We need an adjustable weight bench for small commercial gyms and serious home gyms. People will press dumbbells and barbells on it, sitting or lying, and do sit-ups with the head low, so it has to hold their feet too. The backrest must hold flat (within 3 degrees), at 75 degrees or steeper, in at least three places between, and at 10 degrees or more below flat. The seat tips up separately, from level to at least 15 degrees, so that people don't slide off on inclines. One person changes the settings without tools, many times a day, and nothing may let go under load.

It has to take 600 kg of person and weights, spread over both pads or over either one alone. The backrest should be at least 800 mm long, the level seat no higher than 520 mm, and the gap between the pads no more than 50 mm when flat. Laid flat, it should fit a floor space of 1.8 by 0.75 m. Keep it under 55 kg. One person has to be able to move it around the gym, lifting no more than 250 N. Gym floors are never quite even, so it mustn't rock, and it mustn't mark them. Expect sweat and daily wiping.

We plan on 2,000 a year. It's a middle-priced product: cost matters, but it shouldn't feel like the cheapest one in the shop. Processes and suppliers are up to you.

---

**What the bench has to carry**

The brief's 600 kg is 5,900 N, spread over either pad alone. Feet add 400 N on each ankle support, and moving the bench adds 250 N at a handle. Sizes along the bench start at the rear crossbar's front face.

**Decisions on the stance and the load paths**

1. **Three supports under one spine.** A front plate and two rear discs always touch an uneven floor; four legs would rock. The spine is 75 × 50 × 3 mm box tube in S355. It rises forward at 25°, drops through a neck and a link, and ends in a cranked front leg. With the back pad loaded in the flat setting, the rear feet carry about 4.1 kN. At the first ladder bolt, 154 mm ahead of them, that gives 630 Nm, or about 56 MPa; the neck below the hinge is bent about as hard. If the full load stayed on the backrest at 84°, the front foot would take 4.2 kN, some 370 mm ahead of the neck: 1,550 Nm, about 140 MPa.

2. **Wide rear feet.** Discs of 106 mm stand 550 mm apart, so the bench is 656 mm wide. Each takes 2.05 kN, 217 mm outside the crossbar's bolt: 445 Nm, about 40 MPa.

3. **The seat's support stands over the front foot.** Its lower pivot is at 1,099 mm, within the front sole's 1,027 to 1,117 mm. Seat load goes almost straight to the floor and hardly bends the spine. But that sole is only 180 mm wide and ends 100 mm behind the level seat's front edge, so on it alone a heavy load right at the seat's side or front edge could tip the bench. The 8 mm foot plate therefore has two arms out to the seat's front corners. Their rubber soles stay 2 mm clear of the floor, and one touches after a lean of little more than 1°. With 2 kN on one arm, 145 mm from the leg, that is 290 Nm, or about 195 MPa across 140 mm of plate.

4. **One hinge for both pads.** Backrest and seat turn on one M12 bolt, 392 mm above the floor. Separate hinges would need a second set of ears and bushes. The level seat's top comes to 392 + 14 + 58 = 464 mm.

**Decisions on holding the backrest**

5. **A strut in a ladder, not a pin in a sector plate.** The load's middle is 405 mm from the hinge. A pin at 100 mm radius would carry 5,900 × 405 / 100 = 24 kN, and the user would have to line up its hole while holding the pad. A strut acts at a lever of 229 mm in the flat setting, its worst, and carries 10.4 kN. In 50 × 25 × 2 mm tube that is about 39 MPa at the vent hole.

6. **Hooked notches.** Six notches at 99.5 mm pitch give 1.5, 20, 34, 48, 63 and 84°. Each tooth leans over the 25 mm catch bar at 50°, so load drives the bar under the hook. Lifting the pad drags the bar up the next tooth's 45° back, and it drops in by its own weight. Three M10 bolts through both plates share 9.9 kN along the beam: 1.65 kN on each of six shear planes. Crush tubes let the bolts clamp solid steel.

7. **Decline without a seventh notch.** The user lifts the bar over the first hook, and it slides down to a rubber pad on the beam. A buffer under the backrest then bears on the bar, so the load passes straight through and doesn't bend the strut. The stack carries 5,900 × 405 / 732 = 3.3 kN. Decline ends at 15°; at 20° the hooks would stand in the board.

8. **An upright stop.** Noses on the rail caps meet the hinge ears at 96.5°, just after the bar clears the last hook at 95°.

9. **Rails.** Two 30 × 50 × 3 mm tubes carry the pad. Its 541 mm overhang beyond the strut gives 935 Nm, about 87 MPa in the plain tubes and some 120 MPa across their pivot holes.

**Decisions on the seat, the feet and moving**

10. **A telescopic post with a pull pin.** It acts 359 mm from the hinge, so the level seat puts 5,900 × 307 / 359 = 5.0 kN on it; a sector pin at 100 mm would carry 18 kN. At level, the slide stands on the post's fork. Above that, an 11.9 mm pin takes up to 4.8 kN in single shear, 43 MPa. Turning the knob screws a gland against the slide and takes up the play. The settings end at 15°: one at 20° would need a pad gap of 58 mm to leave the upright backrest its room.

11. **A swinging foot holder.** Two foam rollers hang on arms from the seat carrier. A bolt in arc slots gives 30° of swing. At 400 N per roller, the stop takes 800 × 238 / 71.5 = 2.7 kN.

12. **The same holder moves the bench.** Pulling its handle up against the stop lifts the front. Two 64 mm wheels sit 8 mm clear of the floor and touch at about 8° of tilt.

13. **Pivots that can be tightened hard.** Each M12 bolt clamps a 16 mm spacer tube, and plastic bushes run on that tube, so nothing turns on a thread. Spacers are 0.6 mm shorter than the bare gap. Coating leaves about 0.44 mm to slip the parts together, and the nut closes it.

**Making 2,000 a year**

- **Box tubes:** stock sections, sawn, mitred and drilled; the strut's ends are coped to the round steel they meet.
- **Plates:** laser-cut, mostly 5 mm. The post fork and the buffer bracket are also bent, with a 6 mm inside radius.
- **Weldments:** MIG in jigs, then powder coat. Bush seats are reamed after welding and masked.
- **Rubbing steel:** the ladder is polished 304 stainless, and strut and slide are chromed, because paint would wear through.
- **Turned parts:** pull pin in 42CrMo4; gland in free-cutting steel.
- **Pads:** routed 18 mm plywood, moulded foam, and 1 mm PU leathercloth covers (the model still says leather) sewn with a 6 mm lap and stapled below.
- **Moulded plastics:** acetal liner halves and PP roller discs, with draft and even walls.
- **Rubber:** soles, rest pad and buffer die-cut from sheet; the grip moulded.
- **Bought:** bolts, nuts, washers, bushes, tube plugs, wheels, star knob, spring pins, tee nuts, staples and the handle's label.

**Order of assembly**

1. Weld and coat the frames; weld and chrome the strut and the slide. Then press in bushes and plugs, and glue on the rubber and the handle's label.
2. Bolt the crossbar and both ladder plates to the spine.
3. Fit liner, slide, stop pin and pull pin to the post, and bolt the post to the front leg.
4. Set the seat carrier at the main hinge and bolt the slide to it. Add strut and back frame, and close the hinge and strut bolts.
5. Hang the foot holder, pass its stop bolt through the slots, and fit the rollers.
6. Upholster the pads, bolt them on from below, and try every setting.

**The brief, line by line**

- Backrest flat, 75° or steeper, three between: met, at 1.5° and 84° with four between.
- Decline of 10° or more: met, 15°.
- Seat from level to 15°: met, 0 to 15° in steps of 5°.
- Settings by one person without tools: met by the layout. Wear from daily use is to be tested.
- Nothing lets go under load: load drives the catch bar under its hook, and the seat's pin sits in shear; to be tested. A bar left on a tooth's tip, or a pin between two holes, can still drop; a guard against that has to be worked out.
- Feet held for sit-ups: two rollers pull against a fixed stop; to be tested.
- 600 kg: the highest sum at that load, about 140 MPa, stays below S355's yield of 355 MPa. The joint plate at the crossbar is still to be worked out; welds and the whole bench are to be tested.
- Backrest 800 mm: met, 923 mm.
- Seat height up to 520 mm: met, 464 mm.
- Pad gap up to 50 mm: 105 − 56 = 49 mm as drawn, but upholstery can vary by more than the 1 mm left. To be measured on upholstered pads; if it's over, the back pad must be longer.
- Floor space 1.8 × 0.75 m: met, about 1.56 × 0.66 m with the seat level.
- Under 55 kg: estimated at about 50 kg; to be weighed. My own specification of 42 kg is missed; some 8 kg would have to come out of the steel.
- Lift up to 250 N: estimated at 232 N with the backrest flat, 13 N of it from the front foot's arms. Upright, the backrest's roughly 12 kg stand 370 mm further forward; with the grip 1,550 mm from the wheels that adds 12 × 9.81 × 370 / 1,550 = 28 N and, at 260 N, **passes the limit**, so a label round the handle says to lay the backrest flat first. That miss stays open: the grip must sit some 65 mm further forward, or the buyer must agree to the label. To be tested.
- No rocking on an uneven floor: met by three supports while the load stays between them. Beyond them the bench leans about 1° before an arm touches; if users feel that, the front sole must be wider. The front foot's arms stay just clear of the floor; that they catch a heavy load right at the seat's side or front edge is to be tested, on uneven floors too. No marks: rubber soles, to be tested.
- Sweat and wiping: the steel is coated, plated or stainless, except for two oiled spring pins and the bush seats under their bushes. The pins must change to stainless; the rest is to be tested.
- Middle price: not costed; parts, tooling and labour have to be priced before release.

**Trade-offs I accept**

- The ladder holds against downward load only; the backrest lifts freely.
- The seat has no spring, so one hand holds it while the other pulls the pin. If it slips, the seat drops onto the fork; whether that needs a damper is open.
- The upright stop is only about 31 mm from the hinge. A 100 N push at the head puts 100 × 867 / 31 = 2.8 kN on the two noses, or about 85 MPa in each; harder pushes are to be tested.

design.py (build123d, millimetres) builds the pieces and their assembly, and ends with product, the parts list, where each made piece names the folder of its shop programs. Part 1 of 2:

FILE: design.py
"""Adjustable weight bench: ladder-set backrest, pin-set seat, swinging leg rollers, transport wheels."""
from functools import cache
from math import acos, asin, atan2, cos, degrees, dist, hypot, radians, tan

from build123d import *


# Stock. Box tubes: width across the bench, depth, wall, corner radius. Round tubes: diameter, wall.
FRAME_TUBE, RAIL_TUBE, STRUT_TUBE = (75, 50, 3, 5), (30, 50, 3, 4), (50, 25, 2, 3)
POST_TUBE, SLIDE_TUBE = (50, 50, 2, 4), (40, 40, 2.5, 4)
HANDLE_TUBE, AXLE_TUBE, CROSS_TUBE, STOP_TUBE, CORE_TUBE = (25, 2), (25, 2.5), (40, 2), (18, 1.8), (32, 2.4)
CRUSH_TUBE = (18, 3.5)  # welded in round each M10 frame bolt, so that the bolt clamps solid steel
PLATE, FOOT_PLATE, SOLE, FRONT_SOLE = 5, 8, 3, 5
M8_HOLE, M10_HOLE, PIVOT_HOLE, VENT, WELD_PLAY, DRILL_PLAY = 9, 11, 12.5, 6, 0.3, 0.25
BOLT = {8: (13, 5.3), 10: (16, 6.4), 12: (18, 7.5)}  # ISO 4014 and 4017: across flats, head
NUT = {8: (6.8, 9.2), 10: (8.4, 11.4), 12: (10.8, 14.4)}  # ISO 10511: hexagon, over all
WASHER = {8: (8.4, 16, 1.6), 10: (10.5, 20, 2), 12: (13, 24, 2.5)}  # ISO 7089
# Each pivot bolt clamps a spacer tube, and the bushes run on that tube
SPACER_TUBE, STOP_SPACER_TUBE, SPACER_PLAY, SPACER_EDGE = (16, 1.8), (14, 1.8), 0.06, 0.3
SPACER_FIT = 0.6  # a spacer is so much shorter than its bare gap, so that the coated weldment slips over it; the nut draws the rest shut
SLEEVE_D, BUSH_D, BUSH_L, PLATE_BUSH_L, FLANGE_D, FLANGE_T, END_PLAY = 25, 18, 17, 6, 24, 1, 0.5  # plastic bushes in H7 seats
PLUG_HEAD = 5

# Base. Places are (x, z); x = 0 is the crossbar's front face.
HALF, DEEP = FRAME_TUBE[0] / 2, FRAME_TUBE[1] / 2
CROSSBAR_L, CROSSBAR_Z = 590, SOLE + PLATE + DEEP
REAR_FOOT_D, REAR_FOOT_Y, FRONT_FOOT, FRONT_FOOT_X, FOOT_CORNER, SOLE_INSET = 106, 275, (100, 190), 1072, 3, 5
# Half of the front foot's outline, from its centre: an arm reaches out to the level seat's front corner
FOOT_HALF = [(-FRONT_FOOT[0] / 2, FRONT_FOOT[1] / 2, 5), (95, 182, 20), (145, 182, 10), (145, 120, 10), (65, 45, 15)]
CORNER_SOLE, CORNER_SOLE_AT = (40, 50), (120, 152)  # rubber under each arm, just clear of the floor
JOINT_PLATE, JOINT_RISE, JOINT_BOLT_Y = (64, 160), 1.5, 58  # centred on the beam's end, above its bolts
WHEEL_D, WHEEL_W, WHEEL_HUB, WHEEL_RIM, WHEEL_AT, WHEEL_Y = 64, 22, 24, 48, (-143, 40), 172  # the wheels meet the floor at 8 degrees of tilt
EAR_GAP, EAR_H, EAR_R = 25, 32, 13
BEAM_Z, BEAM_ANGLE, NECK_ANGLE, NECK_FOOT = 32, 25, -48, (752, 262)
LEG_X, LEG_TOP, KNEE_Z, KNEE_ANGLE = 953, 342, 192, 34
HINGE = (709, 392)  # one bolt for backrest and seat
HINGE_EAR = [(-62, -48, 10), (-32, 3, 12), (15, -5, 0), (12, -20, 6)]  # from the hinge
EAR_LAND = [(21, 4), (80, 8)]  # the edge that the rail cap's nose meets: its ends along the upright rails, and their radii
REST_PAD, REST_X, REST_T = (45, 65), 62, 10  # rubber on the beam; the catch bar lies on it in decline
FOOT_PIVOT_Z = 42

# Ladder, along and above the beam's centre line
NOTCHES, FIRST_NOTCH, NOTCH_PITCH, NOTCH_IN_USE = 6, 104, 99.5, 3
LADDER_LOW, LADDER_FLOOR, TOOTH_TOP, LADDER_END = -24, 28, 70, 688
TOOTH_W, HOOK_LEAN, TOOTH_TIP_R, TOOTH_BACK_R, TOOTH_FOOT_R = 33, 50, 8, 30, 6  # the teeth's backs rise at 45 degrees
LADDER_TAIL = [(84, TOOTH_TOP, 15), (60, 20, 50), (78, LADDER_LOW, 25)]
LADDER_BOLTS = [128 + 258 * k for k in range(3)]
BAR_D, BAR_L, STRUT_L = 25, 124, 420
STRUT_PIVOT = (-326, 0)  # on the back frame

# Pads, from the hinge along their frames; z = 0 is the board's underside
BACK_LIFT, SEAT_LIFT, PAD_T, BOARD_T, COVER_T = 18, 14, 58, 18, 1
PAD_EDGE, PAD_UNDER_EDGE, BOARD_INSET, WRAP, SEAM, SEAM_LAP = 10, 6, 7, 31, 5, 6  # board, wrap and seam allowance
BACK_L, BACK_W, HEAD_W, BACK_END, BACK_CORNER = 923, 300, 288, 56, 22
SEAT_REAR, SEAT_L, SEAT_W_REAR, SEAT_W, SEAT_EDGE = 105, 403, 288, 364, 8
SEAT_FRONT, KNEE_START, SEAT_BOARD_END = SEAT_REAR + SEAT_L, 426, 476
SEAT_SIDE = [(SEAT_REAR, -COVER_T, 9), (KNEE_START, -COVER_T, 15), (475, -52, 22), (SEAT_FRONT, -21, 36), (SEAT_FRONT, PAD_T, 45), (SEAT_REAR, PAD_T, PAD_EDGE)]
TEE_HOLE, STAPLE_INSET = 9.8, 23
STAPLE_PITCH = 60

# Seat carrier, from the hinge, seat level. Corners are (x, z, radius).
SEAT_ANGLE, SEAT_SETTINGS = 10, (0, 5, 10, 15)
SIDE_Y, MOUNT_Z = 50, SEAT_LIFT - PLATE
# The plates' dip clears the upright back pad's end, and their throat the rail caps' noses, with the seat at its steepest
SIDE_PLATE = [(28.5, 26.5, 15), (-55, -4.5, 30), (-34, -163, 115), (141, -163, 200), (279, -92, 100), (356, -92, 80), (442, -187, 38), (524, -187, 38),
              (451, -52, 130), (336, -11, 40), (304, -11, 8), (301, MOUNT_Z, 0), (208, MOUNT_Z, 0), (186, -74, 75), (32, -84, 40), (-14, -61, 8),
              (-23, -33, 10), (-13, -15, 6), (8, -18, 10)]
TIE_D, TIE_PROUD = 16, 1.5
TIES = [(85, -93), (311, -60)]
SLIDE_PIVOT, ARM_PIVOT = (368, -88), (413, -84)
SEAT_MOUNT, SEAT_MOUNT_X, SEAT_BOLTS = (220, 180), 276, (186, 146)

# Back frame, from the hinge; the head lies toward -x
RAIL_BOSS, BOSS_PROUD = (18, 3), 2  # welded through the rails at both pivots
RAIL_Y = SIDE_Y + PLATE + FLANGE_T + END_PLAY + SPACER_FIT / 2 + BOSS_PROUD
RAIL_L, RAIL_END, RAIL_Z = 840, 26, BACK_LIFT - PLATE - RAIL_TUBE[1] / 2
PAD_PLATE, PAD_PLATES_X, PAD_BOLT_Y = (50, 224), [-110 - 300 * k for k in range(3)], 102
BUFFER, BUFFER_T = (45, 50), 10  # rubber of 70 Shore A; in decline it bears on the catch bar, straight over the rest pad
BUFFER_PLATE, BUFFER_WEB, BUFFER_SLOPE = (50, 80), 64, 60
DECLINE = -15
UPRIGHT = 96.5  # the rail caps' noses meet the hinge ears; the catch bar clears the last hook at 95 degrees, at every seat setting
RAIL_CAP, CAP_T, CAP_CORNER, NOSE_L, NOSE_H = (48, 28), 10, 3, 24, 14  # a nose on each cap, so that the rails stay free to spring onto the spacer

# Seat post, along its axis from the lower pivot
FORK_GAP, FORK_R, FORK_TOP, PLATE_BEND = 88, 27, 45, 6
POST_TOP = 244
LINER_L, LINER_RIM, LINER_PLAY, LINER_SPLIT, NUB_D, NUB_DROP, DRAFT, SHUT_OFF = 55, 3, 0.25, 3, 8, 13, 0.6, 3
PIN_AT, PIN_D, PIN_PLAY, PIN_HOLE, PIN_TRAVEL = 188, 12, 0.1, 12.5, 10  # pull pin on the far side, a finger's room under the level seat
LEVEL_HOLE, OVERRUN = 13.5, 2  # the level seat stands on the fork, so its hole is wider; the upper stop lies so far past the last hole
SLIDE_HEAD, STOP_PIN, STOP_PIN_OFF, ACCESS_D = 31, (6, 45), -13, 9

# Pull pin, along its axis from the post's face
BOSS_D, BOSS_L, BOSS_PILOT, GLAND_THREAD, GLAND_PITCH = 28, 16, 24, 20, 1.5
GLAND_AF, GLAND_NECK, GLAND_END, GLAND_CORE, GLAND_BORE, RELIEF, GLAND_TURN = 22, 26, 57, 17.8, 14, 2.5, 90
GUIDE_END, STEM_D, CROSS_PIN, CROSS_PIN_AT, SLOT_W = 13, 10, (4, 20), 41, 5
SPRING_D, SPRING_WIRE, SPRING_L, SPRING_FREE = 13.4, 1.2, 22, 28
KNOB_D, KNOB_H, KNOB_HUB, KNOB_INSERT, KNOB_BORE, KNOB_THREAD, KNOB_RELIEF_D = 40, 26, (14, 13), 10.5, 14, 13, 6.2

# Leg holder, along the arm from its pivot
ARM_ANGLE, ARM_SWING, ARM_Y, ARM_L, ARM_R, STOP_AT = -64.5, 30, 35, 238, 27, 71.5
ARM_BULGE, CROSS_AT, STOP_SLOT = (44, -31), (104, 16), STOP_SPACER_TUBE[0] + 0.8
HANDLE_ANGLE, HANDLE_START, HANDLE_RUN, HANDLE_R, HANDLE_BEND, HANDLE_END = 75.5, 10, 42, 65, 70, 138
GRIP_D, GRIP_L, GRIP_END = 32, 103, 3
LABEL_T, LABEL_L = 0.3, 30  # film round the handle, printed "Lay the backrest flat before lifting"
ROLLER_D, ROLLER_L, ROLLER_Y, ROLLER_EDGE, ROLLER_EYE, PLEATS, PLEAT_DEEP = 100, 178, 49, 12, 50, 9, 2.5
DISC_D, DISC_H, DISC_WALL, DISC_HUB, DISC_RECESS = 70, 8, 2.5, 1.5, 17.5
INSERT_L, INSERT_PROUD, SPIGOT_D = 20, 4, 12
AXLE_END = ROLLER_Y + ROLLER_L + 2 * END_PLAY
AXLE_L = 2 * (AXLE_END - INSERT_PROUD)


def frame(x, z, angle=0):
    """A place in the side view whose x axis rises by angle."""
    return Pos(x, 0, z) * Rot(0, -angle, 0)


def spot(place, x, z=0):
    point = (place * Pos(x, 0, z)).position
    return point.X, point.Z


def heading(a, b):
    return degrees(atan2(b[1] - a[1], b[0] - a[0]))


def crossing(a, b):
    """Where the x axes of two places meet."""
    point = Axis(a.position, a.x_axis.direction).intersect(Plane(b))
    return point.X, point.Z


def notch(k, ahead=0, above=0):
    """The catch bar's centre in notch k, or off it."""
    return spot(ON_BEAM, FIRST_NOTCH + k * NOTCH_PITCH + ahead, LADDER_FLOOR + BAR_D / 2 + above)


def back_angle(bar):
    """The backrest's angle with the catch bar at that place."""
    base, arm = dist(bar, HINGE), hypot(*STRUT_PIVOT)
    return degrees(acos((arm**2 + base**2 - STRUT_L**2) / (2 * arm * base))) - heading(bar, HINGE) + heading(STRUT_PIVOT, (0, 0))


def strut_angle(bar):
    return heading(bar, spot(frame(*HINGE, -back_angle(bar)), *STRUT_PIVOT))


def post_length(seat_angle):
    return dist(FOOT_PIVOT, spot(frame(*HINGE, seat_angle), *SLIDE_PIVOT))


# Places that follow from the sizes
ON_BEAM = frame(0, BEAM_Z, BEAM_ANGLE)
BEAM_FOOT = spot(ON_BEAM, PLATE / cos(radians(BEAM_ANGLE)))
NECK_TOP = crossing(frame(*NECK_FOOT, NECK_ANGLE), ON_BEAM)
ON_SHIN = frame(LEG_X, KNEE_Z, KNEE_ANGLE - 90)
FOOT_PIVOT = crossing(ON_SHIN * Pos(0, 0, DEEP + SLEEVE_D / 2), frame(0, FOOT_PIVOT_Z))
BAR_AT = notch(NOTCH_IN_USE)
BACK_ANGLE = back_angle(BAR_AT)
ON_BACK, ON_SEAT = frame(*HINGE, -BACK_ANGLE), frame(*HINGE, SEAT_ANGLE)
ON_STRUT = frame(*BAR_AT, strut_angle(BAR_AT))
ON_POST = frame(*FOOT_PIVOT, heading(FOOT_PIVOT, spot(ON_SEAT, *SLIDE_PIVOT)))
ON_SLIDE = ON_POST * Pos(post_length(SEAT_ANGLE), 0, 0)
ON_ARM = ON_SEAT * frame(*ARM_PIVOT, ARM_ANGLE)
ON_HANDLE = ON_ARM * frame(*CROSS_AT, HANDLE_ANGLE) * Pos(HANDLE_START, 0, 0)
HANDLE_TAIL = Pos(HANDLE_RUN, 0, -HANDLE_R) * frame(0, 0, -HANDLE_BEND) * Pos(HANDLE_END, 0, HANDLE_R)
# In decline the strut lies folded by this angle from the rails, between the buffer and the rest pad
FOLD = BEAM_ANGLE + DECLINE + degrees(asin((spot(ON_BEAM.inverse() * frame(*HINGE, -DECLINE), *STRUT_PIVOT)[1] - DEEP - REST_T - BAR_D / 2) / STRUT_L))
STOWED = strut_angle(BAR_AT) + BACK_ANGLE - FOLD
SLIDE_REACH = post_length(SEAT_SETTINGS[0]) - FORK_TOP
STOP_PIN_AT = POST_TOP - LINER_L - STOP_PIN[0] / 2 - post_length(SEAT_SETTINGS[-1]) - OVERRUN
COPE = (SLEEVE_D**2 / 4 - (STRUT_TUBE[1] / 2 - STRUT_TUBE[2]) ** 2) ** 0.5  # the strut's wide walls end so far from the axes
SPACER_L, POST_SPACER_L, BACK_SPACER_L = (gap - SPACER_FIT for gap in (2 * SIDE_Y, FORK_GAP, 2 * (RAIL_Y - BOSS_PROUD)))
STOP_SPACER_L = 2 * (SIDE_Y + PLATE + END_PLAY)
SLEEVE_L, FOOT_SLEEVE_L, STRUT_SLEEVE_L = (length - 2 * (END_PLAY + FLANGE_T) for length in (SPACER_L, POST_SPACER_L, BACK_SPACER_L))
RAIL_BOSS_L = RAIL_TUBE[0] + 2 * BOSS_PROUD
BUFFER_KNEE = (RAIL_Y - BUFFER_WEB / 2) * tan(radians(BUFFER_SLOPE))
NOSE_Z = RAIL_Z + RAIL_CAP[0] / 2 - NOSE_H

# Cut list of box tubes: section, from, to, bevel at each end
TUBES = {
    "beam": (FRAME_TUBE, dist((0, BEAM_Z), BEAM_FOOT), dist((0, BEAM_Z), NECK_TOP), BEAM_ANGLE, (BEAM_ANGLE - NECK_ANGLE) / 2),
    "neck": (FRAME_TUBE, 0, dist(NECK_TOP, NECK_FOOT), (NECK_ANGLE - BEAM_ANGLE) / 2, NECK_ANGLE / 2),
    "link": (FRAME_TUBE, 0, LEG_X - DEEP - NECK_FOOT[0], -NECK_ANGLE / 2, 0),
    "upper_leg": (FRAME_TUBE, 0, LEG_TOP - KNEE_Z, 0, -KNEE_ANGLE / 2),
    "lower_leg": (FRAME_TUBE, 0, (KNEE_Z - FRONT_SOLE - FOOT_PLATE) / cos(radians(KNEE_ANGLE)), KNEE_ANGLE / 2, KNEE_ANGLE),
    "crossbar": (FRAME_TUBE, -CROSSBAR_L / 2, CROSSBAR_L / 2, 0, 0),
    "rail": (RAIL_TUBE, RAIL_END - RAIL_L, RAIL_END, 0, 0),
    "strut": (STRUT_TUBE, COPE, STRUT_L - COPE, 0, 0),
    "post": (POST_TUBE, FORK_TOP, POST_TOP, 0, 0),
    "slide": (SLIDE_TUBE, -SLIDE_REACH, SLIDE_HEAD, 0, 0),
}
# Holes in them: x, offset from the centre line, the wall that is entered, diameter, and whether the other wall is drilled too
TUBE_HOLES = {
    "beam": [(x, 0, "+Y", CRUSH_TUBE[0] + DRILL_PLAY, True) for x in LADDER_BOLTS],
    "crossbar": [(x, 0, "+Y", CRUSH_TUBE[0] + DRILL_PLAY, True) for x in (-JOINT_BOLT_Y, JOINT_BOLT_Y)],
    "rail": [(x, z - RAIL_Z, "+Y", RAIL_BOSS[0] + DRILL_PLAY, True) for x, z in ((0, 0), STRUT_PIVOT)],
    "strut": [(x, 0, "+Z", VENT, False) for x in (SLEEVE_D, STRUT_L - SLEEVE_D)],  # they vent the welds and drain the plating bath
    "post": [(POST_TOP - NUB_DROP, 0, "+Y", NUB_D, True), (PIN_AT, 0, "+Y", BOSS_PILOT + DRILL_PLAY, False),
             (post_length(SEAT_ANGLE) + STOP_PIN_AT, STOP_PIN_OFF, "+Y", ACCESS_D, True)],  # the stop pin is driven in and out through the last
    "slide": [(0, 0, "+Y", SLEEVE_D + DRILL_PLAY, True), (STOP_PIN_AT, STOP_PIN_OFF, "+Y", STOP_PIN[0], True),
              *[(PIN_AT - post_length(a), 0, "+Y", PIN_HOLE if a else LEVEL_HOLE, False) for a in SEAT_SETTINGS]],
}
BACK_BOLTS_AT = [(x, y) for x in PAD_PLATES_X for y in (-PAD_BOLT_Y, PAD_BOLT_Y)]
SEAT_BOLTS_AT = [(SEAT_MOUNT_X + p.position.X, p.position.Y) for p in GridLocations(*SEAT_BOLTS, 2, 2)]
LOW, HIGH = (Align.CENTER, Align.CENTER, Align.MIN), (Align.CENTER, Align.CENTER, Align.MAX)


def rounded(corners):
    """A face from corners (x, y, radius)."""
    with BuildSketch(mode=Mode.PRIVATE) as face:
        with BuildLine():
            Polyline([c[:2] for c in corners], close=True)
        make_face()
        for x, y, radius in corners:
            if radius:
                fillet(face.vertices().sort_by_distance((x, y, 0))[0], radius)
    return face.sketch_local


def tube_holes(name):
    """Mouth, outward normal, diameter and depth of each hole in a box tube."""
    w, h, wall, _ = TUBES[name][0]
    for x, offset, side, d, through in TUBE_HOLES.get(name, []):
        mouth, normal, across = ((x, w / 2, offset), (0, 1, 0), w) if side == "+Y" else ((x, offset, h / 2), (0, 0, 1), h)
        yield mouth, normal, d, (across if through else wall) + 2


def box_tube(name):
    """A mitred and drilled box tube along x."""
    (w, h, wall, radius), start, end, start_bevel, end_bevel = TUBES[name]
    with BuildPart() as tube:
        with BuildSketch(Plane.YZ.offset(start - h)):
            RectangleRounded(w, h, radius)
            RectangleRounded(w - 2 * wall, h - 2 * wall, radius - wall, mode=Mode.SUBTRACT)
        extrude(amount=end - start + 2 * h)
        split(bisect_by=Plane((start, 0, 0), z_dir=(1, 0, -tan(radians(start_bevel)))), keep=Keep.TOP)
        split(bisect_by=Plane((end, 0, 0), z_dir=(1, 0, -tan(radians(end_bevel)))), keep=Keep.BOTTOM)
        for mouth, normal, d, depth in tube_holes(name):
            with Locations(Plane(mouth, z_dir=normal)):
                Hole(d / 2, depth)
    return tube.part


def round_tube(d, wall, length):
    """A length of round tube along z, centred."""
    with BuildPart() as tube:
        Cylinder(d / 2, length)
        Hole(d / 2 - wall)
    return tube.part


def flat(size, radius, holes=(), hole_d=0, thickness=PLATE):
    """A rectangular plate on z = 0."""
    with BuildPart() as plate:
        with BuildSketch():
            RectangleRounded(*size, radius)
            for at in holes:
                with Locations(at):
                    Circle(hole_d / 2, mode=Mode.SUBTRACT)
        extrude(amount=thickness)
    return plate.part


# ---- Base frame and crossbar
def make_beam():
    return box_tube("beam")


def make_neck():
    return box_tube("neck")


def make_link():
    return box_tube("link")


def make_upper_leg():
    return box_tube("upper_leg")


def make_lower_leg():
    return box_tube("lower_leg")


def make_crossbar():
    return box_tube("crossbar")


def make_joint_plate():
    with BuildPart() as plate:
        add(flat(JOINT_PLATE, 10, [(JOINT_RISE, -JOINT_BOLT_Y), (JOINT_RISE, JOINT_BOLT_Y)], M10_HOLE))
        Hole(VENT / 2)  # vents the beam for welding
    return plate.part


def make_hinge_ear():
    land = [(*spot(frame(0, 0, -UPRIGHT), x, NOSE_Z), radius) for x, radius in EAR_LAND]
    with BuildPart() as ear:
        with BuildSketch():
            add(rounded(HINGE_EAR + land))
            Circle((SLEEVE_D + WELD_PLAY) / 2, mode=Mode.SUBTRACT)  # a saddle for the sleeve
        extrude(amount=PLATE)
    return ear.part


def make_rest_pad():
    return flat(REST_PAD, FOOT_CORNER, thickness=REST_T)


def make_crush_tube():
    return round_tube(*CRUSH_TUBE, FRAME_TUBE[0])


def make_front_foot():
    """Its two arms meet the floor only when a load at the seat's edge tips the bench."""
    with BuildPart() as foot:
        with BuildSketch():
            add(rounded([(x, side * y, radius) for side in (-1, 1) for x, y, radius in FOOT_HALF[::-side]]))
        extrude(amount=FOOT_PLATE)
    return foot.part


def make_front_sole():
    return flat([size - 2 * SOLE_INSET for size in FRONT_FOOT], FOOT_CORNER, thickness=FRONT_SOLE)


def make_corner_sole():
    return flat(CORNER_SOLE, FOOT_CORNER, thickness=SOLE)


def make_rear_foot():
    with BuildPart() as foot:
        Cylinder(REAR_FOOT_D / 2, PLATE, align=LOW)
    return foot.part


def make_rear_sole():
    with BuildPart() as sole:
        Cylinder(REAR_FOOT_D / 2 - SOLE_INSET, SOLE, align=LOW)
    return sole.part


def make_wheel_ear():
    root, low = -FRAME_TUBE[0] - WHEEL_AT[0], EAR_R - EAR_H
    with BuildPart() as ear:
        with BuildSketch():
            add(rounded([(root, EAR_R, 0), (-EAR_R, EAR_R, EAR_R - 1), (-EAR_R, -EAR_R + 2, EAR_R - 1), (root / 2, low, 10), (root, low, 0)]))
            Circle(M8_HOLE / 2, mode=Mode.SUBTRACT)
        extrude(amount=PLATE)
    return ear.part

def sleeve(length):
    """A welded pivot sleeve, reamed for two bushes."""
    with BuildPart() as part:
        add(round_tube(SLEEVE_D, (SLEEVE_D - BUSH_D) / 2, length))
        chamfer(part.edges().filter_by(GeomType.CIRCLE).group_by(SortBy.RADIUS)[0], 0.5)
    return part.part


def make_sleeve():
    return sleeve(SLEEVE_L)


def make_foot_sleeve():
    return sleeve(FOOT_SLEEVE_L)


def spacer(d, wall, length, play=SPACER_PLAY):
    with BuildPart() as part:
        add(round_tube(d - play, wall - play / 2, length))
        chamfer(part.edges().filter_by(GeomType.CIRCLE).group_by(SortBy.RADIUS)[-1], SPACER_EDGE)
    return part.part


def make_spacer():
    return spacer(*SPACER_TUBE, SPACER_L)


def make_post_spacer():
    return spacer(*SPACER_TUBE, POST_SPACER_L)


def make_back_spacer():
    return spacer(*SPACER_TUBE, BACK_SPACER_L)


def make_stop_spacer():
    return spacer(*STOP_SPACER_TUBE, STOP_SPACER_L, play=0)

def make_ladder():
    root, rise = BAR_D / 2 / tan(radians(HOOK_LEAN / 2)), TOOTH_TOP - LADDER_FLOOR
    corners = [(LADDER_END, LADDER_LOW, 8), (LADDER_END, LADDER_FLOOR, 8)]
    for k in reversed(range(NOTCHES)):
        x = FIRST_NOTCH + k * NOTCH_PITCH - root
        tip = x + rise / tan(radians(HOOK_LEAN))
        corners += [(x, LADDER_FLOOR, BAR_D / 2), (tip, TOOTH_TOP, TOOTH_TIP_R)]
        corners += [(tip - TOOTH_W, TOOTH_TOP, TOOTH_BACK_R), (tip - TOOTH_W - rise, LADDER_FLOOR, TOOTH_FOOT_R)] if k else LADDER_TAIL
    with BuildPart() as ladder:
        with BuildSketch():
            add(rounded(corners))
            with Locations([(x, 0) for x in LADDER_BOLTS]):
                Circle(M10_HOLE / 2, mode=Mode.SUBTRACT)
        extrude(amount=PLATE)
    return ladder.part


# ---- Back frame and strut
def make_rail():
    return box_tube("rail")


def make_rail_boss():
    return round_tube(RAIL_BOSS[0], (RAIL_BOSS[0] - PIVOT_HOLE) / 2, RAIL_BOSS_L)


def make_rail_cap():
    """Closes the rail; its nose reaches in over the hinge ear, and is the backrest's upright stop."""
    x, y = (size / 2 for size in RAIL_CAP)
    corners = [(-x, -y), (x, -y), (x, y), (NOSE_H - x, y)]
    with BuildPart() as cap:
        with BuildSketch():
            add(rounded([(*at, CAP_CORNER) for at in corners] + [(NOSE_H - x, y + NOSE_L, 1), (-x, y + NOSE_L, 1)]))
        extrude(amount=CAP_T)
    return cap.part


def make_pad_plate():
    return flat(PAD_PLATE, 10, [(0, -PAD_BOLT_Y), (0, PAD_BOLT_Y)], M8_HOLE)


def make_buffer_plate():
    """A strip bent to a tapered U. It is welded aslant between the rails, so that the buffer lies flat on the folded strut's foot."""
    width, height = BUFFER_PLATE
    half = [(BUFFER_WEB / 2, 0), (RAIL_Y, BUFFER_KNEE), (RAIL_Y, 2 * height)]
    with BuildPart() as plate:
        with BuildSketch(Plane.YZ):
            add(rounded([(side * y, z, PLATE_BEND + PLATE) for side in (1, -1) for y, z in half[::side]]))
            offset(amount=-PLATE, mode=Mode.SUBTRACT)
        extrude(amount=width / 2, both=True)
        split(bisect_by=Plane.XY.offset(height), keep=Keep.BOTTOM)
    return plate.part


def make_buffer():
    return flat(BUFFER, FOOT_CORNER, thickness=BUFFER_T)


def make_strut():
    with BuildPart() as strut:
        add(box_tube("strut"))
        with Locations(Plane.XZ):
            with Locations((0, 0), (STRUT_L, 0)):
                Hole(SLEEVE_D / 2, STRUT_TUBE[0])  # coped to the bar and the sleeve
    return strut.part


def make_strut_sleeve():
    return sleeve(STRUT_SLEEVE_L)


def round_bar(d, length):
    with BuildPart() as bar:
        Cylinder(d / 2, length)
        chamfer(bar.edges().filter_by(GeomType.CIRCLE), 1)
    return bar.part


def make_catch_bar():
    return round_bar(BAR_D, BAR_L)


# ---- Seat carrier
def make_side_plate():
    with BuildPart() as plate:
        with BuildSketch():
            add(rounded(SIDE_PLATE))
            Circle(BUSH_D / 2, mode=Mode.SUBTRACT)
            with Locations(SLIDE_PIVOT, ARM_PIVOT):
                Circle(PIVOT_HOLE / 2, mode=Mode.SUBTRACT)
            with Locations(TIES):
                Circle((TIE_D + WELD_PLAY) / 2, mode=Mode.SUBTRACT)
            with BuildLine(mode=Mode.PRIVATE):
                spare = degrees((STOP_SLOT - STOP_SPACER_TUBE[0]) / 2 / STOP_AT)
                swing = CenterArc(ARM_PIVOT, STOP_AT, ARM_ANGLE + spare, ARM_SWING - 2 * spare)
            SlotArc(swing, STOP_SLOT, mode=Mode.SUBTRACT)  # its ends stop the leg holder
        extrude(amount=PLATE)
    return plate.part


def make_seat_mount():
    return flat(SEAT_MOUNT, 15, [(x - SEAT_MOUNT_X, y) for x, y in SEAT_BOLTS_AT], M8_HOLE)


TIE_L = 2 * (SIDE_Y + PLATE + TIE_PROUD)


def make_tie():
    return round_bar(TIE_D, TIE_L)


# ---- Seat post and pull pin
def make_post():
    return box_tube("post")


def post_cheek():
    with BuildSketch(mode=Mode.PRIVATE) as cheek:
        Rectangle(FORK_TOP, 2 * FORK_R, align=(Align.MIN, Align.CENTER))
        Circle(FORK_R)
        Circle(PIVOT_HOLE / 2, mode=Mode.SUBTRACT)
    return cheek.sketch_local


def make_post_fork():
    """A strip bent to a U; its web closes the post."""
    with BuildPart() as fork:
        with BuildSketch():
            for inset, mode in ((0, Mode.ADD), (PLATE, Mode.SUBTRACT)):
                with Locations((FORK_TOP - inset, 0)):
                    RectangleRounded(2 * FORK_TOP, FORK_GAP + 2 * (PLATE - inset), PLATE_BEND + PLATE - inset, align=(Align.MAX, Align.CENTER), mode=mode)
        extrude(amount=FORK_R, both=True)
        with BuildSketch(Plane.XZ):
            add(post_cheek())
        extrude(amount=FORK_GAP, both=True, mode=Mode.INTERSECT)
    return fork.part


def make_slide():
    return box_tube("slide")


def drafted_block(start, half, radius, start_draft=SHUT_OFF):
    """A block from start to the liner's top and from its split up to z = half, with its two upper edges along x rounded."""
    low, rise = LINER_SPLIT / 2, half - LINER_SPLIT / 2
    side, foot, head = (rise * tan(radians(angle)) for angle in (DRAFT, start_draft, SHUT_OFF))
    with BuildPart(mode=Mode.PRIVATE) as block:
        with BuildSketch(Plane.YZ):
            add(rounded([(-half - side, low, 0), (half + side, low, 0), (half, half, radius), (-half, half, radius)]))
        extrude(amount=2 * LINER_L, both=True)
        with BuildSketch(Plane.XZ):
            Polygon((start, low), (LINER_RIM, low), (LINER_RIM - head, half), (start + foot, half), align=None)
        extrude(amount=2 * half, both=True, mode=Mode.INTERSECT)
    return block.part


LINER_OUT, LINER_IN = POST_TUBE[0] / 2 - POST_TUBE[2] - 0.3, SLIDE_TUBE[0] / 2 + LINER_PLAY


def liner_room():
    """The slide's way through the liner, with the core of the nub."""
    with BuildPart(mode=Mode.PRIVATE) as room:
        add(drafted_block(-LINER_L - 1, LINER_IN, 1.5))
        with Locations((-NUB_DROP, 0, LINER_IN)):
            Cylinder(NUB_D / 4, POST_TUBE[2], align=LOW)
    return room.part


def make_liner():
    """Half of the slide's liner, open toward -z; x = 0 is the post's top. Its nub sits in the post's hole."""
    with BuildPart() as liner:
        add(drafted_block(0, POST_TUBE[0] / 2, POST_TUBE[3], DRAFT))
        add(drafted_block(-LINER_L - 1, LINER_OUT, POST_TUBE[3]))
        with Locations((-NUB_DROP, 0, LINER_OUT)):
            Cylinder(NUB_D / 2 - 0.1, POST_TUBE[2], align=LOW)
        add(liner_room(), mode=Mode.SUBTRACT)
        with Locations((PIN_AT - POST_TOP, 0, 0)):
            Hole(GLAND_CORE / 2 + 0.6)  # notch for the gland
    return liner.part


SLIDE_FACE = (SLIDE_TUBE[0] - POST_TUBE[0]) / 2
PIN_TIP = SLIDE_FACE - PIN_TRAVEL + 2  # pulled back, it clears the slide by 2
SPRING_SEAT, KNOB_AT = GUIDE_END + SPRING_L, GLAND_END + 1
# Nose, guide, stem, relief and thread: diameter, from, to
PIN_STEPS = [(PIN_D - PIN_PLAY, PIN_TIP, SLIDE_FACE + 1), (GLAND_BORE - 2 * PIN_PLAY, SLIDE_FACE + 1, GUIDE_END), (STEM_D - 3 * PIN_PLAY, GUIDE_END, KNOB_AT),
             (KNOB_RELIEF_D, KNOB_AT, KNOB_AT + RELIEF), (8, KNOB_AT + RELIEF, KNOB_AT + KNOB_THREAD)]
SLOT_AT, SLOT_L = CROSS_PIN_AT + PIN_TRAVEL / 2, PIN_TRAVEL + CROSS_PIN[0]


def make_boss():
    """The gland's nut; its pilot sits in the post's wall."""
    with BuildPart() as boss:
        Cylinder(BOSS_D / 2, BOSS_L, align=LOW)
        Cylinder(BOSS_PILOT / 2, POST_TUBE[2], align=HIGH)
        Hole(GLAND_THREAD / 2)
    return boss.part


def make_pull_pin():
    with BuildPart() as pin:
        for d, start, end in PIN_STEPS:
            with Locations((0, 0, start)):
                Cylinder(d / 2, end - start, align=LOW)
        ends = pin.edges().filter_by(GeomType.CIRCLE).sort_by(Axis.Z)
        chamfer([ends[0], ends[-1]], 1)
        with Locations(Plane((0, 0, CROSS_PIN_AT), z_dir=(0, 1, 0))):
            Hole(CROSS_PIN[0] / 2)
    return pin.part


def make_gland():
    """Guides the pin, and is screwed against the slide to clamp it. The cross pin turns it by the slot, whose ends stop the pin."""
    with BuildPart() as gland:
        with BuildSketch(Plane.XY.offset(GLAND_NECK)):
            RegularPolygon(GLAND_AF / 2, 6, major_radius=False)
        extrude(amount=GLAND_END - GLAND_NECK)
        with BuildSketch(Plane.XZ):
            core, crest, start, end = GLAND_CORE / 2, GLAND_THREAD / 2, -POST_TUBE[2], GLAND_NECK - RELIEF
            Polygon((0, SLIDE_FACE), (core, SLIDE_FACE), (core, start), (crest, start + 1), (crest, end), (core, end), (core, GLAND_NECK), (0, GLAND_NECK), align=None)
        revolve(axis=Axis.Z)
        Hole(STEM_D / 2)
        with Locations((0, 0, SPRING_SEAT)):
            Cylinder(GLAND_BORE / 2, SPRING_SEAT - SLIDE_FACE, align=HIGH, mode=Mode.SUBTRACT)
        with BuildSketch(Plane.XZ):
            with Locations((0, SLOT_AT)):
                SlotOverall(SLOT_L, SLOT_W, rotation=90)
        extrude(amount=GLAND_AF, both=True, mode=Mode.SUBTRACT)
    return gland.part


def make_spring():
    with BuildPart() as spring:
        Cylinder(SPRING_D / 2, SPRING_L, align=LOW)
        Hole(SPRING_D / 2 - SPRING_WIRE)
    return spring.part


# ---- Leg holder
def make_arm():
    with BuildPart() as arm:
        with BuildSketch():
            with BuildLine():
                lean = [2 * degrees(atan2(abs(b) - ARM_R, ARM_L / 2)) for b in ARM_BULGE]
                head = CenterArc((0, 0), ARM_R, 90 + lean[0], 180 - sum(lean))
                toe = CenterArc((ARM_L, 0), ARM_R, lean[1] - 90, 180 - sum(lean))
                TangentArc(head @ 1, toe @ 0, tangent=head % 1)
                TangentArc(toe @ 1, head @ 0, tangent=toe % 1)
            make_face()
            for at, d in (((0, 0), SLEEVE_D), ((STOP_AT, 0), STOP_TUBE[0]), (CROSS_AT, CROSS_TUBE[0]), ((ARM_L, 0), AXLE_TUBE[0])):
                with Locations(at):
                    Circle((d + WELD_PLAY) / 2, mode=Mode.SUBTRACT)
        extrude(amount=PLATE)
    return arm.part


STOP_TUBE_L, CROSS_TUBE_L = SPACER_L - 2 * END_PLAY, 2 * (ARM_Y + PLATE)


def make_stop_tube():
    return round_tube(*STOP_TUBE, STOP_TUBE_L)


def make_cross_tube():
    with BuildPart() as tube:
        add(round_tube(*CROSS_TUBE, CROSS_TUBE_L))
        with Locations(Plane.YZ.offset(CROSS_TUBE[0] / 2)):
            Hole((HANDLE_TUBE[0] + DRILL_PLAY) / 2, CROSS_TUBE[0] / 2)  # takes the handle
    return tube.part


def make_handle():
    with BuildPart() as handle:
        with BuildLine(Plane.XZ):
            Line((0, 0), (HANDLE_RUN, 0))
            bend = CenterArc((HANDLE_RUN, -HANDLE_R), HANDLE_R, 90, -HANDLE_BEND)
            PolarLine(bend @ 1, HANDLE_END, -HANDLE_BEND)
        with BuildSketch(Plane.YZ):
            Circle(HANDLE_TUBE[0] / 2)
            Circle(HANDLE_TUBE[0] / 2 - HANDLE_TUBE[1], mode=Mode.SUBTRACT)
        sweep()
    return handle.part


GRIP_BORE = HANDLE_TUBE[0] - 0.8  # stretched over the handle


def make_grip():
    with BuildPart() as grip:
        with Locations((0, 0, GRIP_END)):
            Cylinder(GRIP_D / 2, GRIP_L, align=HIGH)
        fillet(grip.edges().group_by(Axis.Z)[-1], GRIP_END)
        Cylinder(GRIP_BORE / 2, GRIP_L, align=HIGH, mode=Mode.SUBTRACT)
    return grip.part


def make_axle():
    return round_tube(*AXLE_TUBE, AXLE_L)


INSERT_D = AXLE_TUBE[0] - 2 * AXLE_TUBE[1] - WELD_PLAY


def make_axle_insert():
    """Welded into the axle. The screw seats on its spigot, and does not crush the end disc."""
    with BuildPart() as insert:
        Cylinder(INSERT_D / 2, INSERT_L, align=HIGH)
        Cylinder(SPIGOT_D / 2, DISC_WALL, align=LOW)
        Hole(8 / 2)
    return insert.part


def make_roller_core():
    return round_tube(*CORE_TUBE, ROLLER_L)


# The cover's pleated ends are not gathered from its sleeve: the outer one is sewn to it, and the inner one is glued under it once the foam is in
ROLLER_COVER_L = ROLLER_L + 2 * (COVER_T - ROLLER_EDGE)
ROLLER_SEAM = Plane.XY.offset(ROLLER_COVER_L / 2)


@cache
def roller_shape(inset):
    """The roller, pleated at its ends."""
    pleat = (ROLLER_EDGE - PLEAT_DEEP) / 2**0.5
    with BuildPart(mode=Mode.PRIVATE) as roller:
        Cylinder(ROLLER_D / 2 - inset, ROLLER_COVER_L + 2 * (ROLLER_EDGE - inset))
        fillet(roller.edges().filter_by(GeomType.CIRCLE), ROLLER_EDGE - inset)
        for end in (-1, 1):
            with PolarLocations(ROLLER_D / 2 - ROLLER_EDGE + pleat, PLEATS):
                with Locations(Pos(0, 0, end * (ROLLER_COVER_L / 2 + pleat)) * Rot(0, -45 * end, 0) * Pos(PLEAT_DEEP, 0, 0)):
                    Cylinder(PLEAT_DEEP + inset, 3 * ROLLER_EDGE, mode=Mode.SUBTRACT)
    return roller.part


def cushion(shape, *seams):
    """Foam that fills a cover. Behind the seams' planes a panel is lapped under its neighbour, and lies one thickness lower."""
    with BuildPart(mode=Mode.PRIVATE) as foam:
        add(shape(COVER_T))
        for seam in seams:
            split(bisect_by=seam.offset(SEAM_LAP), keep=Keep.TOP)
        add(shape(2 * COVER_T))
    return foam.part


def make_roller_foam():
    with BuildPart() as foam:
        add(cushion(roller_shape, ROLLER_SEAM.reverse(), Plane(-ROLLER_SEAM.origin)))
        Hole(CORE_TUBE[0] / 2)
    return foam.part


def make_roller_cover():
    return round_tube(ROLLER_D, COVER_T, ROLLER_COVER_L)


def make_roller_end():
    with BuildPart() as end:
        add(roller_shape(COVER_T))
        add(roller_shape(2 * COVER_T), mode=Mode.SUBTRACT)
        Hole(ROLLER_EYE / 2)
        split(bisect_by=ROLLER_SEAM.offset(-SEAM_LAP), keep=Keep.TOP)
    return end.part


def disc(hole, recess=0):
    """A domed disc, open toward -z, with a hub round its hole; the recess takes a screw's head."""
    rim, hub, lean = DISC_D / 2, max(hole, recess) / 2 + DISC_HUB, 0.1
    eye = [(hole / 2, DISC_WALL), (recess / 2 - lean, DISC_WALL), (recess / 2, DISC_H)] if recess else [(hole / 2 + lean, DISC_H)]
    root, skirt = (hub + lean, DISC_H - DISC_WALL), (rim - DISC_WALL - 0.5, 1)
    with BuildPart() as part:
        with BuildSketch(Plane.XZ) as section:
            with BuildLine():
                Polyline(skirt, (rim - DISC_WALL, 0), (rim, 0), (rim - lean, DISC_WALL))
                TangentArc(eye[-1], (rim - lean, DISC_WALL), tangent=(1, 0))
                Polyline(root, (hub, 0), (hole / 2, 0), *eye)
                TangentArc(root, skirt, tangent=(1, 0))
            make_face()
            fillet([section.vertices().sort_by_distance(corner)[0] for corner in (root, skirt, *eye[1:2])], 0.8)
        revolve(axis=Axis.Z)
    return part.part


def make_end_disc():
    return disc(SPIGOT_D + END_PLAY, DISC_RECESS)


def make_inner_disc():
    return disc(AXLE_TUBE[0] + 1)


# ---- Pads: board, foam, and a cover of sewn panels that is stapled under the board
def back_outline(inset):
    head, radius, corner = BACK_END - BACK_L + HEAD_W / 2, HEAD_W / 2 - inset, max(BACK_CORNER - inset, 5)
    taper = degrees(atan2((BACK_W - HEAD_W) / 2, BACK_END - head))
    with BuildSketch(mode=Mode.PRIVATE) as outline:
        with BuildLine():
            crown = CenterArc((head, 0), radius, 90 + taper, 180 - 2 * taper)
            Polyline(crown @ 1, (BACK_END - inset, inset - BACK_W / 2), (BACK_END - inset, BACK_W / 2 - inset), crown @ 0)
        make_face()
        fillet(outline.vertices().group_by(Axis.X)[-1], corner)
    return outline.sketch_local


@cache
def back_shape(inset):
    with BuildPart(mode=Mode.PRIVATE) as pad:
        with BuildSketch(Plane.XY.offset(inset - COVER_T)):
            add(back_outline(inset))
        extrude(amount=PAD_T + COVER_T - 2 * inset)
        fillet(pad.faces().sort_by(Axis.Z)[-1].edges(), PAD_EDGE - inset)
        fillet(pad.faces().sort_by(Axis.Z)[0].edges(), PAD_UNDER_EDGE - inset)
    return pad.part


def seat_half(x, inset):
    return (SEAT_W_REAR + (SEAT_W - SEAT_W_REAR) * (x - SEAT_REAR) / SEAT_L) / 2 - inset


def seat_outline(inset, rear, front, radius=0):
    return rounded([(x, side * seat_half(x, inset), radius) for x, side in ((rear, -1), (front, -1), (front, 1), (rear, 1))])


def seat_profile(inset):
    with BuildSketch(mode=Mode.PRIVATE) as profile:
        add(rounded(SEAT_SIDE))
        offset(amount=-inset)
    return profile.sketch_local


@cache
def seat_shape(inset):
    with BuildPart(mode=Mode.PRIVATE) as pad:
        with BuildSketch(Plane.XZ):
            add(seat_profile(inset))
        extrude(amount=SEAT_W, both=True)
        add(slab(seat_outline(inset, 0, 2 * SEAT_FRONT), -PAD_T, 2 * PAD_T), mode=Mode.INTERSECT)
        sides = pad.faces().sort_by(Axis.Y)
        fillet(sides[0].edges() + sides[-1].edges(), SEAT_EDGE - inset)
    return pad.part


def slab(outline, low, high):
    with BuildPart(mode=Mode.PRIVATE) as part:
        with BuildSketch(Plane.XY.offset(low)):
            add(outline)
        extrude(amount=high - low)
    return part.part


def back_board_outline():
    return back_outline(BOARD_INSET)


def seat_board_outline():
    return seat_outline(SEAT_EDGE + SEAM_LAP + 1, SEAT_REAR + BOARD_INSET + 3, SEAT_BOARD_END, 10)


def board(outline, bolts):
    with BuildPart() as part:
        add(slab(outline, 0, BOARD_T))
        with Locations(bolts):
            Hole(TEE_HOLE / 2)
    return part.part


def make_back_board():
    return board(back_board_outline(), BACK_BOLTS_AT)


def make_seat_board():
    return board(seat_board_outline(), SEAT_BOLTS_AT)


BACK_SEAM = Plane.XY.offset(PAD_T - SEAM)


def seat_seam(side, way):
    return Plane((SEAT_REAR, side * seat_half(SEAT_REAR, SEAT_EDGE), 0), z_dir=way * Vector((SEAT_W_REAR - SEAT_W) / 2, side * SEAT_L, 0))


def make_back_foam():
    with BuildPart() as foam:
        add(cushion(back_shape, BACK_SEAM.reverse()))
        add(slab(back_board_outline(), -COVER_T, BOARD_T), mode=Mode.SUBTRACT)
    return foam.part

def make_seat_foam():
    with BuildPart() as foam:
        add(cushion(seat_shape, seat_seam(-1, -1), seat_seam(1, -1)))
        split(bisect_by=Plane.XY, keep=Keep.TOP)
        add(slab(seat_board_outline(), -COVER_T, BOARD_T), mode=Mode.SUBTRACT)
    return foam.part


def make_knee_foam():
    with BuildPart() as foam:
        add(cushion(seat_shape, seat_seam(-1, -1), seat_seam(1, -1)))
        split(bisect_by=Plane.YZ.offset(KNEE_START + 6), keep=Keep.TOP)
        split(bisect_by=Plane.XY, keep=Keep.BOTTOM)
    return foam.part


@cache
def cover(shape, inset):
    """The whole cover, open under the board."""
    opening = back_outline(WRAP) if shape is back_shape else seat_outline(WRAP, SEAT_REAR + WRAP, KNEE_START - WRAP)
    with BuildPart(mode=Mode.PRIVATE) as skin:
        add(shape(inset))
        add(shape(inset + COVER_T), mode=Mode.SUBTRACT)
        add(slab(opening, -2 * COVER_T, 2 * COVER_T), mode=Mode.SUBTRACT)
    return skin.part


def panel(shape, *seams, inset=0):
    """The part of a cover that lies ahead of each seam's plane."""
    with BuildPart() as part:
        add(cover(shape, inset))
        for seam in seams:
            split(bisect_by=seam, keep=Keep.TOP)
    return part.part


def lapped(shape, seam):
    """A panel whose seam allowance lies under its neighbour, and is stitched through."""
    return panel(shape, seam.offset(-SEAM_LAP), inset=COVER_T)

def make_back_cover():
    return lapped(back_shape, BACK_SEAM)


def make_back_border():
    return panel(back_shape, BACK_SEAM.reverse())


def make_seat_cover():
    """A band round the seat; its two tails run along the sides, under the board, to meet its other end."""
    with BuildPart() as band:
        add(panel(seat_shape, seat_seam(-1, -1), seat_seam(1, -1)))
        with Locations((KNEE_START - WRAP, 0, 0)):
            Box(COVER_T, SEAT_W, 4 * COVER_T, align=(Align.MAX, Align.CENTER, Align.CENTER), mode=Mode.SUBTRACT)
    return band.part


def make_seat_right_panel():
    return lapped(seat_shape, seat_seam(-1, 1))


def make_seat_left_panel():
    return lapped(seat_shape, seat_seam(1, 1))


def staple_places(outline):
    wire = outline.wire()
    count = round(wire.length / STAPLE_PITCH)
    return [Plane(wire @ ((k + 0.5) / count) - Vector(0, 0, COVER_T), wire % ((k + 0.5) / count), (0, 0, -1)).location for k in range(count)]


# ---- Bought parts
def hexagon(d, height):
    """A chamfered hexagon for the thread d, on z = 0."""
    flats = BOLT[d][0]
    with BuildPart(mode=Mode.PRIVATE) as part:
        Cylinder(flats / 3**0.5, height, align=LOW)
        chamfer(part.edges().filter_by(GeomType.CIRCLE), 0.05 * flats, 0.076 * flats)
        with BuildSketch():
            RegularPolygon(flats / 2, 6, major_radius=False)
        extrude(amount=height, mode=Mode.INTERSECT)
    return part.part


def make_bolt(d, length):
    with BuildPart() as bolt:
        Cylinder(d / 2, length, align=HIGH)
        chamfer(bolt.edges().group_by(Axis.Z)[0], 0.6)
        add(hexagon(d, BOLT[d][1]))
    return bolt.part


def make_nut(d):
    with BuildPart() as nut:
        Cylinder(0.47 * BOLT[d][0], NUT[d][1], align=LOW)
        fillet(nut.edges().group_by(Axis.Z)[-1], d / 8)
        add(hexagon(d, NUT[d][0]))
        Hole(d / 2)
    return nut.part


def make_washer(bore, outside, thickness):
    with BuildPart() as washer:
        Cylinder(outside / 2, thickness, align=LOW)
        Hole(bore / 2)
    return washer.part


def make_button_screw():  # ISO 7380 M8 x 20
    with BuildPart() as screw:
        Cylinder(7, 4.4, align=LOW)
        fillet(screw.edges().group_by(Axis.Z)[-1], 3.7)
        Cylinder(4, 20, align=HIGH)
        with BuildSketch(Plane.XY.offset(4.4)):
            RegularPolygon(2.5, 6, major_radius=False)
        extrude(amount=-2.6, mode=Mode.SUBTRACT)
    return screw.part


def make_bush(length):
    with BuildPart() as bush:
        Cylinder(BUSH_D / 2, length - FLANGE_T, align=HIGH)
        chamfer(bush.edges().group_by(Axis.Z)[0], 0.4)
        Cylinder(FLANGE_D / 2, FLANGE_T, align=LOW)
        Hole(SPACER_TUBE[0] / 2)
    return bush.part


def make_plug(w, h, wall, radius):
    """A tube plug, with its ribs bent to the bore; the tube ends at z = 0."""
    deep = 17 if max(w, h) > 40 else 13
    ribs = [(wall, -deep * k / 4.6, 0.9, Mode.ADD) for k in (1, 2, 3, 4)]
    with BuildPart() as plug:
        for inset, low, height, mode in [(0, 0, PLUG_HEAD, Mode.ADD), (wall + 1.2, -deep, deep, Mode.ADD), *ribs, (wall + 2.8, -deep, deep, Mode.SUBTRACT)]:
            with BuildSketch(Plane.XY.offset(low)):
                if radius < w / 2:
                    RectangleRounded(h - 2 * inset, w - 2 * inset, max(radius - inset, 0.5))
                else:
                    Circle(radius - inset)
            extrude(amount=height, mode=mode)
        fillet(plug.faces().sort_by(Axis.Z)[-1].edges(), 2)
    return plug.part


def make_wheel_centre():
    with BuildPart() as centre:
        Cylinder(WHEEL_RIM / 2, WHEEL_W)
        with Locations((0, 0, -WHEEL_W / 2), (0, 0, WHEEL_W / 2)):
            Cylinder(WHEEL_RIM / 2 - 3, WHEEL_W - 4, mode=Mode.SUBTRACT)
        Cylinder(9, WHEEL_HUB)
        Hole(8.3 / 2)
    return centre.part


def make_wheel_tread():
    with BuildPart() as tread:
        Cylinder(WHEEL_D / 2, WHEEL_W)
        fillet(tread.edges().filter_by(GeomType.CIRCLE), 7)
        Hole(WHEEL_RIM / 2)
    return tread.part


def make_knob():  # DIN 6336, 40, M8
    with BuildPart() as knob:
        with BuildSketch(Plane.XY.offset(KNOB_HUB[1])) as star:
            Circle(KNOB_D / 2)
            with PolarLocations(0.56 * KNOB_D, 7):
                Circle(0.15 * KNOB_D, mode=Mode.SUBTRACT)
            fillet(star.vertices(), 0.06 * KNOB_D)
        extrude(amount=KNOB_H - KNOB_HUB[1])
        fillet(knob.faces().sort_by(Axis.Z)[-1].edges(), 2)
        Cylinder(KNOB_HUB[0] / 2, KNOB_HUB[1], align=LOW)
        Cylinder(KNOB_INSERT / 2, KNOB_BORE + 1, align=LOW, mode=Mode.SUBTRACT)
    return knob.part


def make_knob_insert():
    with BuildPart() as insert:
        Cylinder(KNOB_INSERT / 2, KNOB_BORE + 1, align=LOW)
        Cylinder(4, KNOB_BORE, align=LOW, mode=Mode.SUBTRACT)
    return insert.part


def make_spring_pin(d, length):  # ISO 8752
    with BuildPart() as pin:
        Cylinder(d / 2, length)
        chamfer(pin.edges().filter_by(GeomType.CIRCLE), d / 12)
        Hole(0.3 * d)
        Box(d, d / 8, length, align=(Align.MAX, Align.CENTER, Align.CENTER), mode=Mode.SUBTRACT)
    return pin.part


def make_tee_nut():
    with BuildPart() as nut:
        Cylinder(11, 1.5, align=LOW)
        Cylinder(TEE_HOLE / 2, 13.5, align=HIGH)
        Hole(4)
    return nut.part


def make_staple():  # 80/10
    with BuildPart() as staple:
        with BuildSketch(Plane.XZ):
            with Locations((0, 0.65)):
                Rectangle(12.8, 10, align=(Align.CENTER, Align.MAX))
            Rectangle(11.5, 10, align=(Align.CENTER, Align.MAX), mode=Mode.SUBTRACT)
        extrude(amount=0.475, both=True)
    return staple.part


def make_label():
    return round_tube(HANDLE_TUBE[0] + 2 * LABEL_T, LABEL_T, LABEL_L)


def near(y=0):
    """On the near side, y from the middle; z points outward."""
    return Pos(0, -y, 0) * Rot(90, 0, 0)


def far(y=0):
    return Pos(0, y, 0) * Rot(-90, 0, 0)


def both(y):
    return [near(y), far(y)]


def plate_pair(y):
    return [near(y), near(-y - PLATE)]


if __name__ == "__main__":
    SIDES, DOWN, ALONG = (-1, 1), Rot(180, 0, 0), Rot(0, 90, 0)
    on_crossbar, on_axle, on_stop = frame(-HALF, CROSSBAR_Z), ON_ARM * Pos(ARM_L, 0, 0), ON_ARM * Pos(STOP_AT, 0, 0)
    on_pin, on_buffer = ON_POST * Pos(PIN_AT, 0, 0) * far(POST_TUBE[0] / 2), ON_BACK * frame(*STRUT_PIVOT, FOLD) * Pos(-STRUT_L, 0, BAR_D / 2 + BUFFER_T)
    back_pad, seat_pad, on_cross = ON_BACK * Pos(0, 0, BACK_LIFT), ON_SEAT * Pos(0, 0, SEAT_LIFT), ON_ARM * frame(*CROSS_AT, HANDLE_ANGLE)
    rails = [ON_BACK * Pos(0, s * (RAIL_Y + RAIL_TUBE[0] / 2), RAIL_Z) for s in SIDES]
    wheels = [frame(*WHEEL_AT) * Pos(0, s * WHEEL_Y, 0) for s in SIDES]
    rollers = [on_axle * p for p in both(ROLLER_Y + ROLLER_L / 2)]
    pad_bolts = [back_pad * Pos(*at) for at in BACK_BOLTS_AT] + [seat_pad * Pos(*at) for at in SEAT_BOLTS_AT]
    back_staples = staple_places(back_outline(STAPLE_INSET))
    seat_staples = staple_places(seat_outline(STAPLE_INSET, SEAT_REAR + STAPLE_INSET, KNEE_START - STAPLE_INSET, 10))
    # M12 pivots: place, half the grip, sleeve length. In turn: main hinge, strut, slide, leg holder, foot of the post
    # Their nuts are drawn up to 50 Nm on the spacers, and the stop bolt's to 30; those of the wheels only snug
    boss_y = RAIL_Y - BOSS_PROUD + RAIL_BOSS_L
    pivots = [(ON_BACK, boss_y, SLEEVE_L), (ON_BACK * frame(*STRUT_PIVOT), boss_y, STRUT_SLEEVE_L),
              (ON_SLIDE, SIDE_Y + PLATE, SLEEVE_L), (ON_ARM, SIDE_Y + PLATE, SLEEVE_L), (ON_POST, FORK_GAP / 2 + PLATE, FOOT_SLEEVE_L)]
    heads = [place * far(y) for place, y, _ in pivots]
    # M10 bolts, each through a crush tube: three hold the ladders, two the crossbar
    frame_bolts = [ON_BEAM * Pos(x, 0, 0) for x in LADDER_BOLTS] + [on_crossbar * Pos(0, s * JOINT_BOLT_Y, 0) * Rot(0, 0, 90) for s in SIDES]
    stop_y = STOP_SPACER_L / 2
    ear_y = EAR_GAP / 2 + PLATE
    washer = {d: make_washer(*size) for d, size in WASHER.items()}
    nut = {d: make_nut(d) for d in NUT}
    bush, staple, tee_nut, pad_bolt, frame_bolt, frame_plug = make_bush(BUSH_L), make_staple(), make_tee_nut(), make_bolt(8, 25), make_bolt(10, 100), make_plug(*FRAME_TUBE)
    side_plate, ladder, roller_foam, roller_end = make_side_plate(), make_ladder(), make_roller_foam(), make_roller_end()

    assembly = Compound(children=[
        ON_BEAM * make_beam(),  # Beam-1
        frame(*NECK_TOP, NECK_ANGLE) * make_neck(),  # Neck-1
        frame(*NECK_FOOT) * make_link(),  # Link-1
        frame(LEG_X, LEG_TOP, -90) * make_upper_leg(),  # Upper leg-1
        ON_SHIN * make_lower_leg(),  # Lower leg-1
        frame(0, CROSSBAR_Z + JOINT_RISE, -90) * make_joint_plate(),  # Joint plate-1
        *[frame(*HINGE) * p * make_hinge_ear() for p in plate_pair(HALF)],  # Hinge ear
        ON_BEAM * Pos(REST_X, 0, DEEP) * make_rest_pad(),  # Rest pad-1
        *[place * near() * make_crush_tube() for place in frame_bolts],  # Crush tube

        frame(FRONT_FOOT_X, FRONT_SOLE) * make_front_foot(),  # Front foot-1
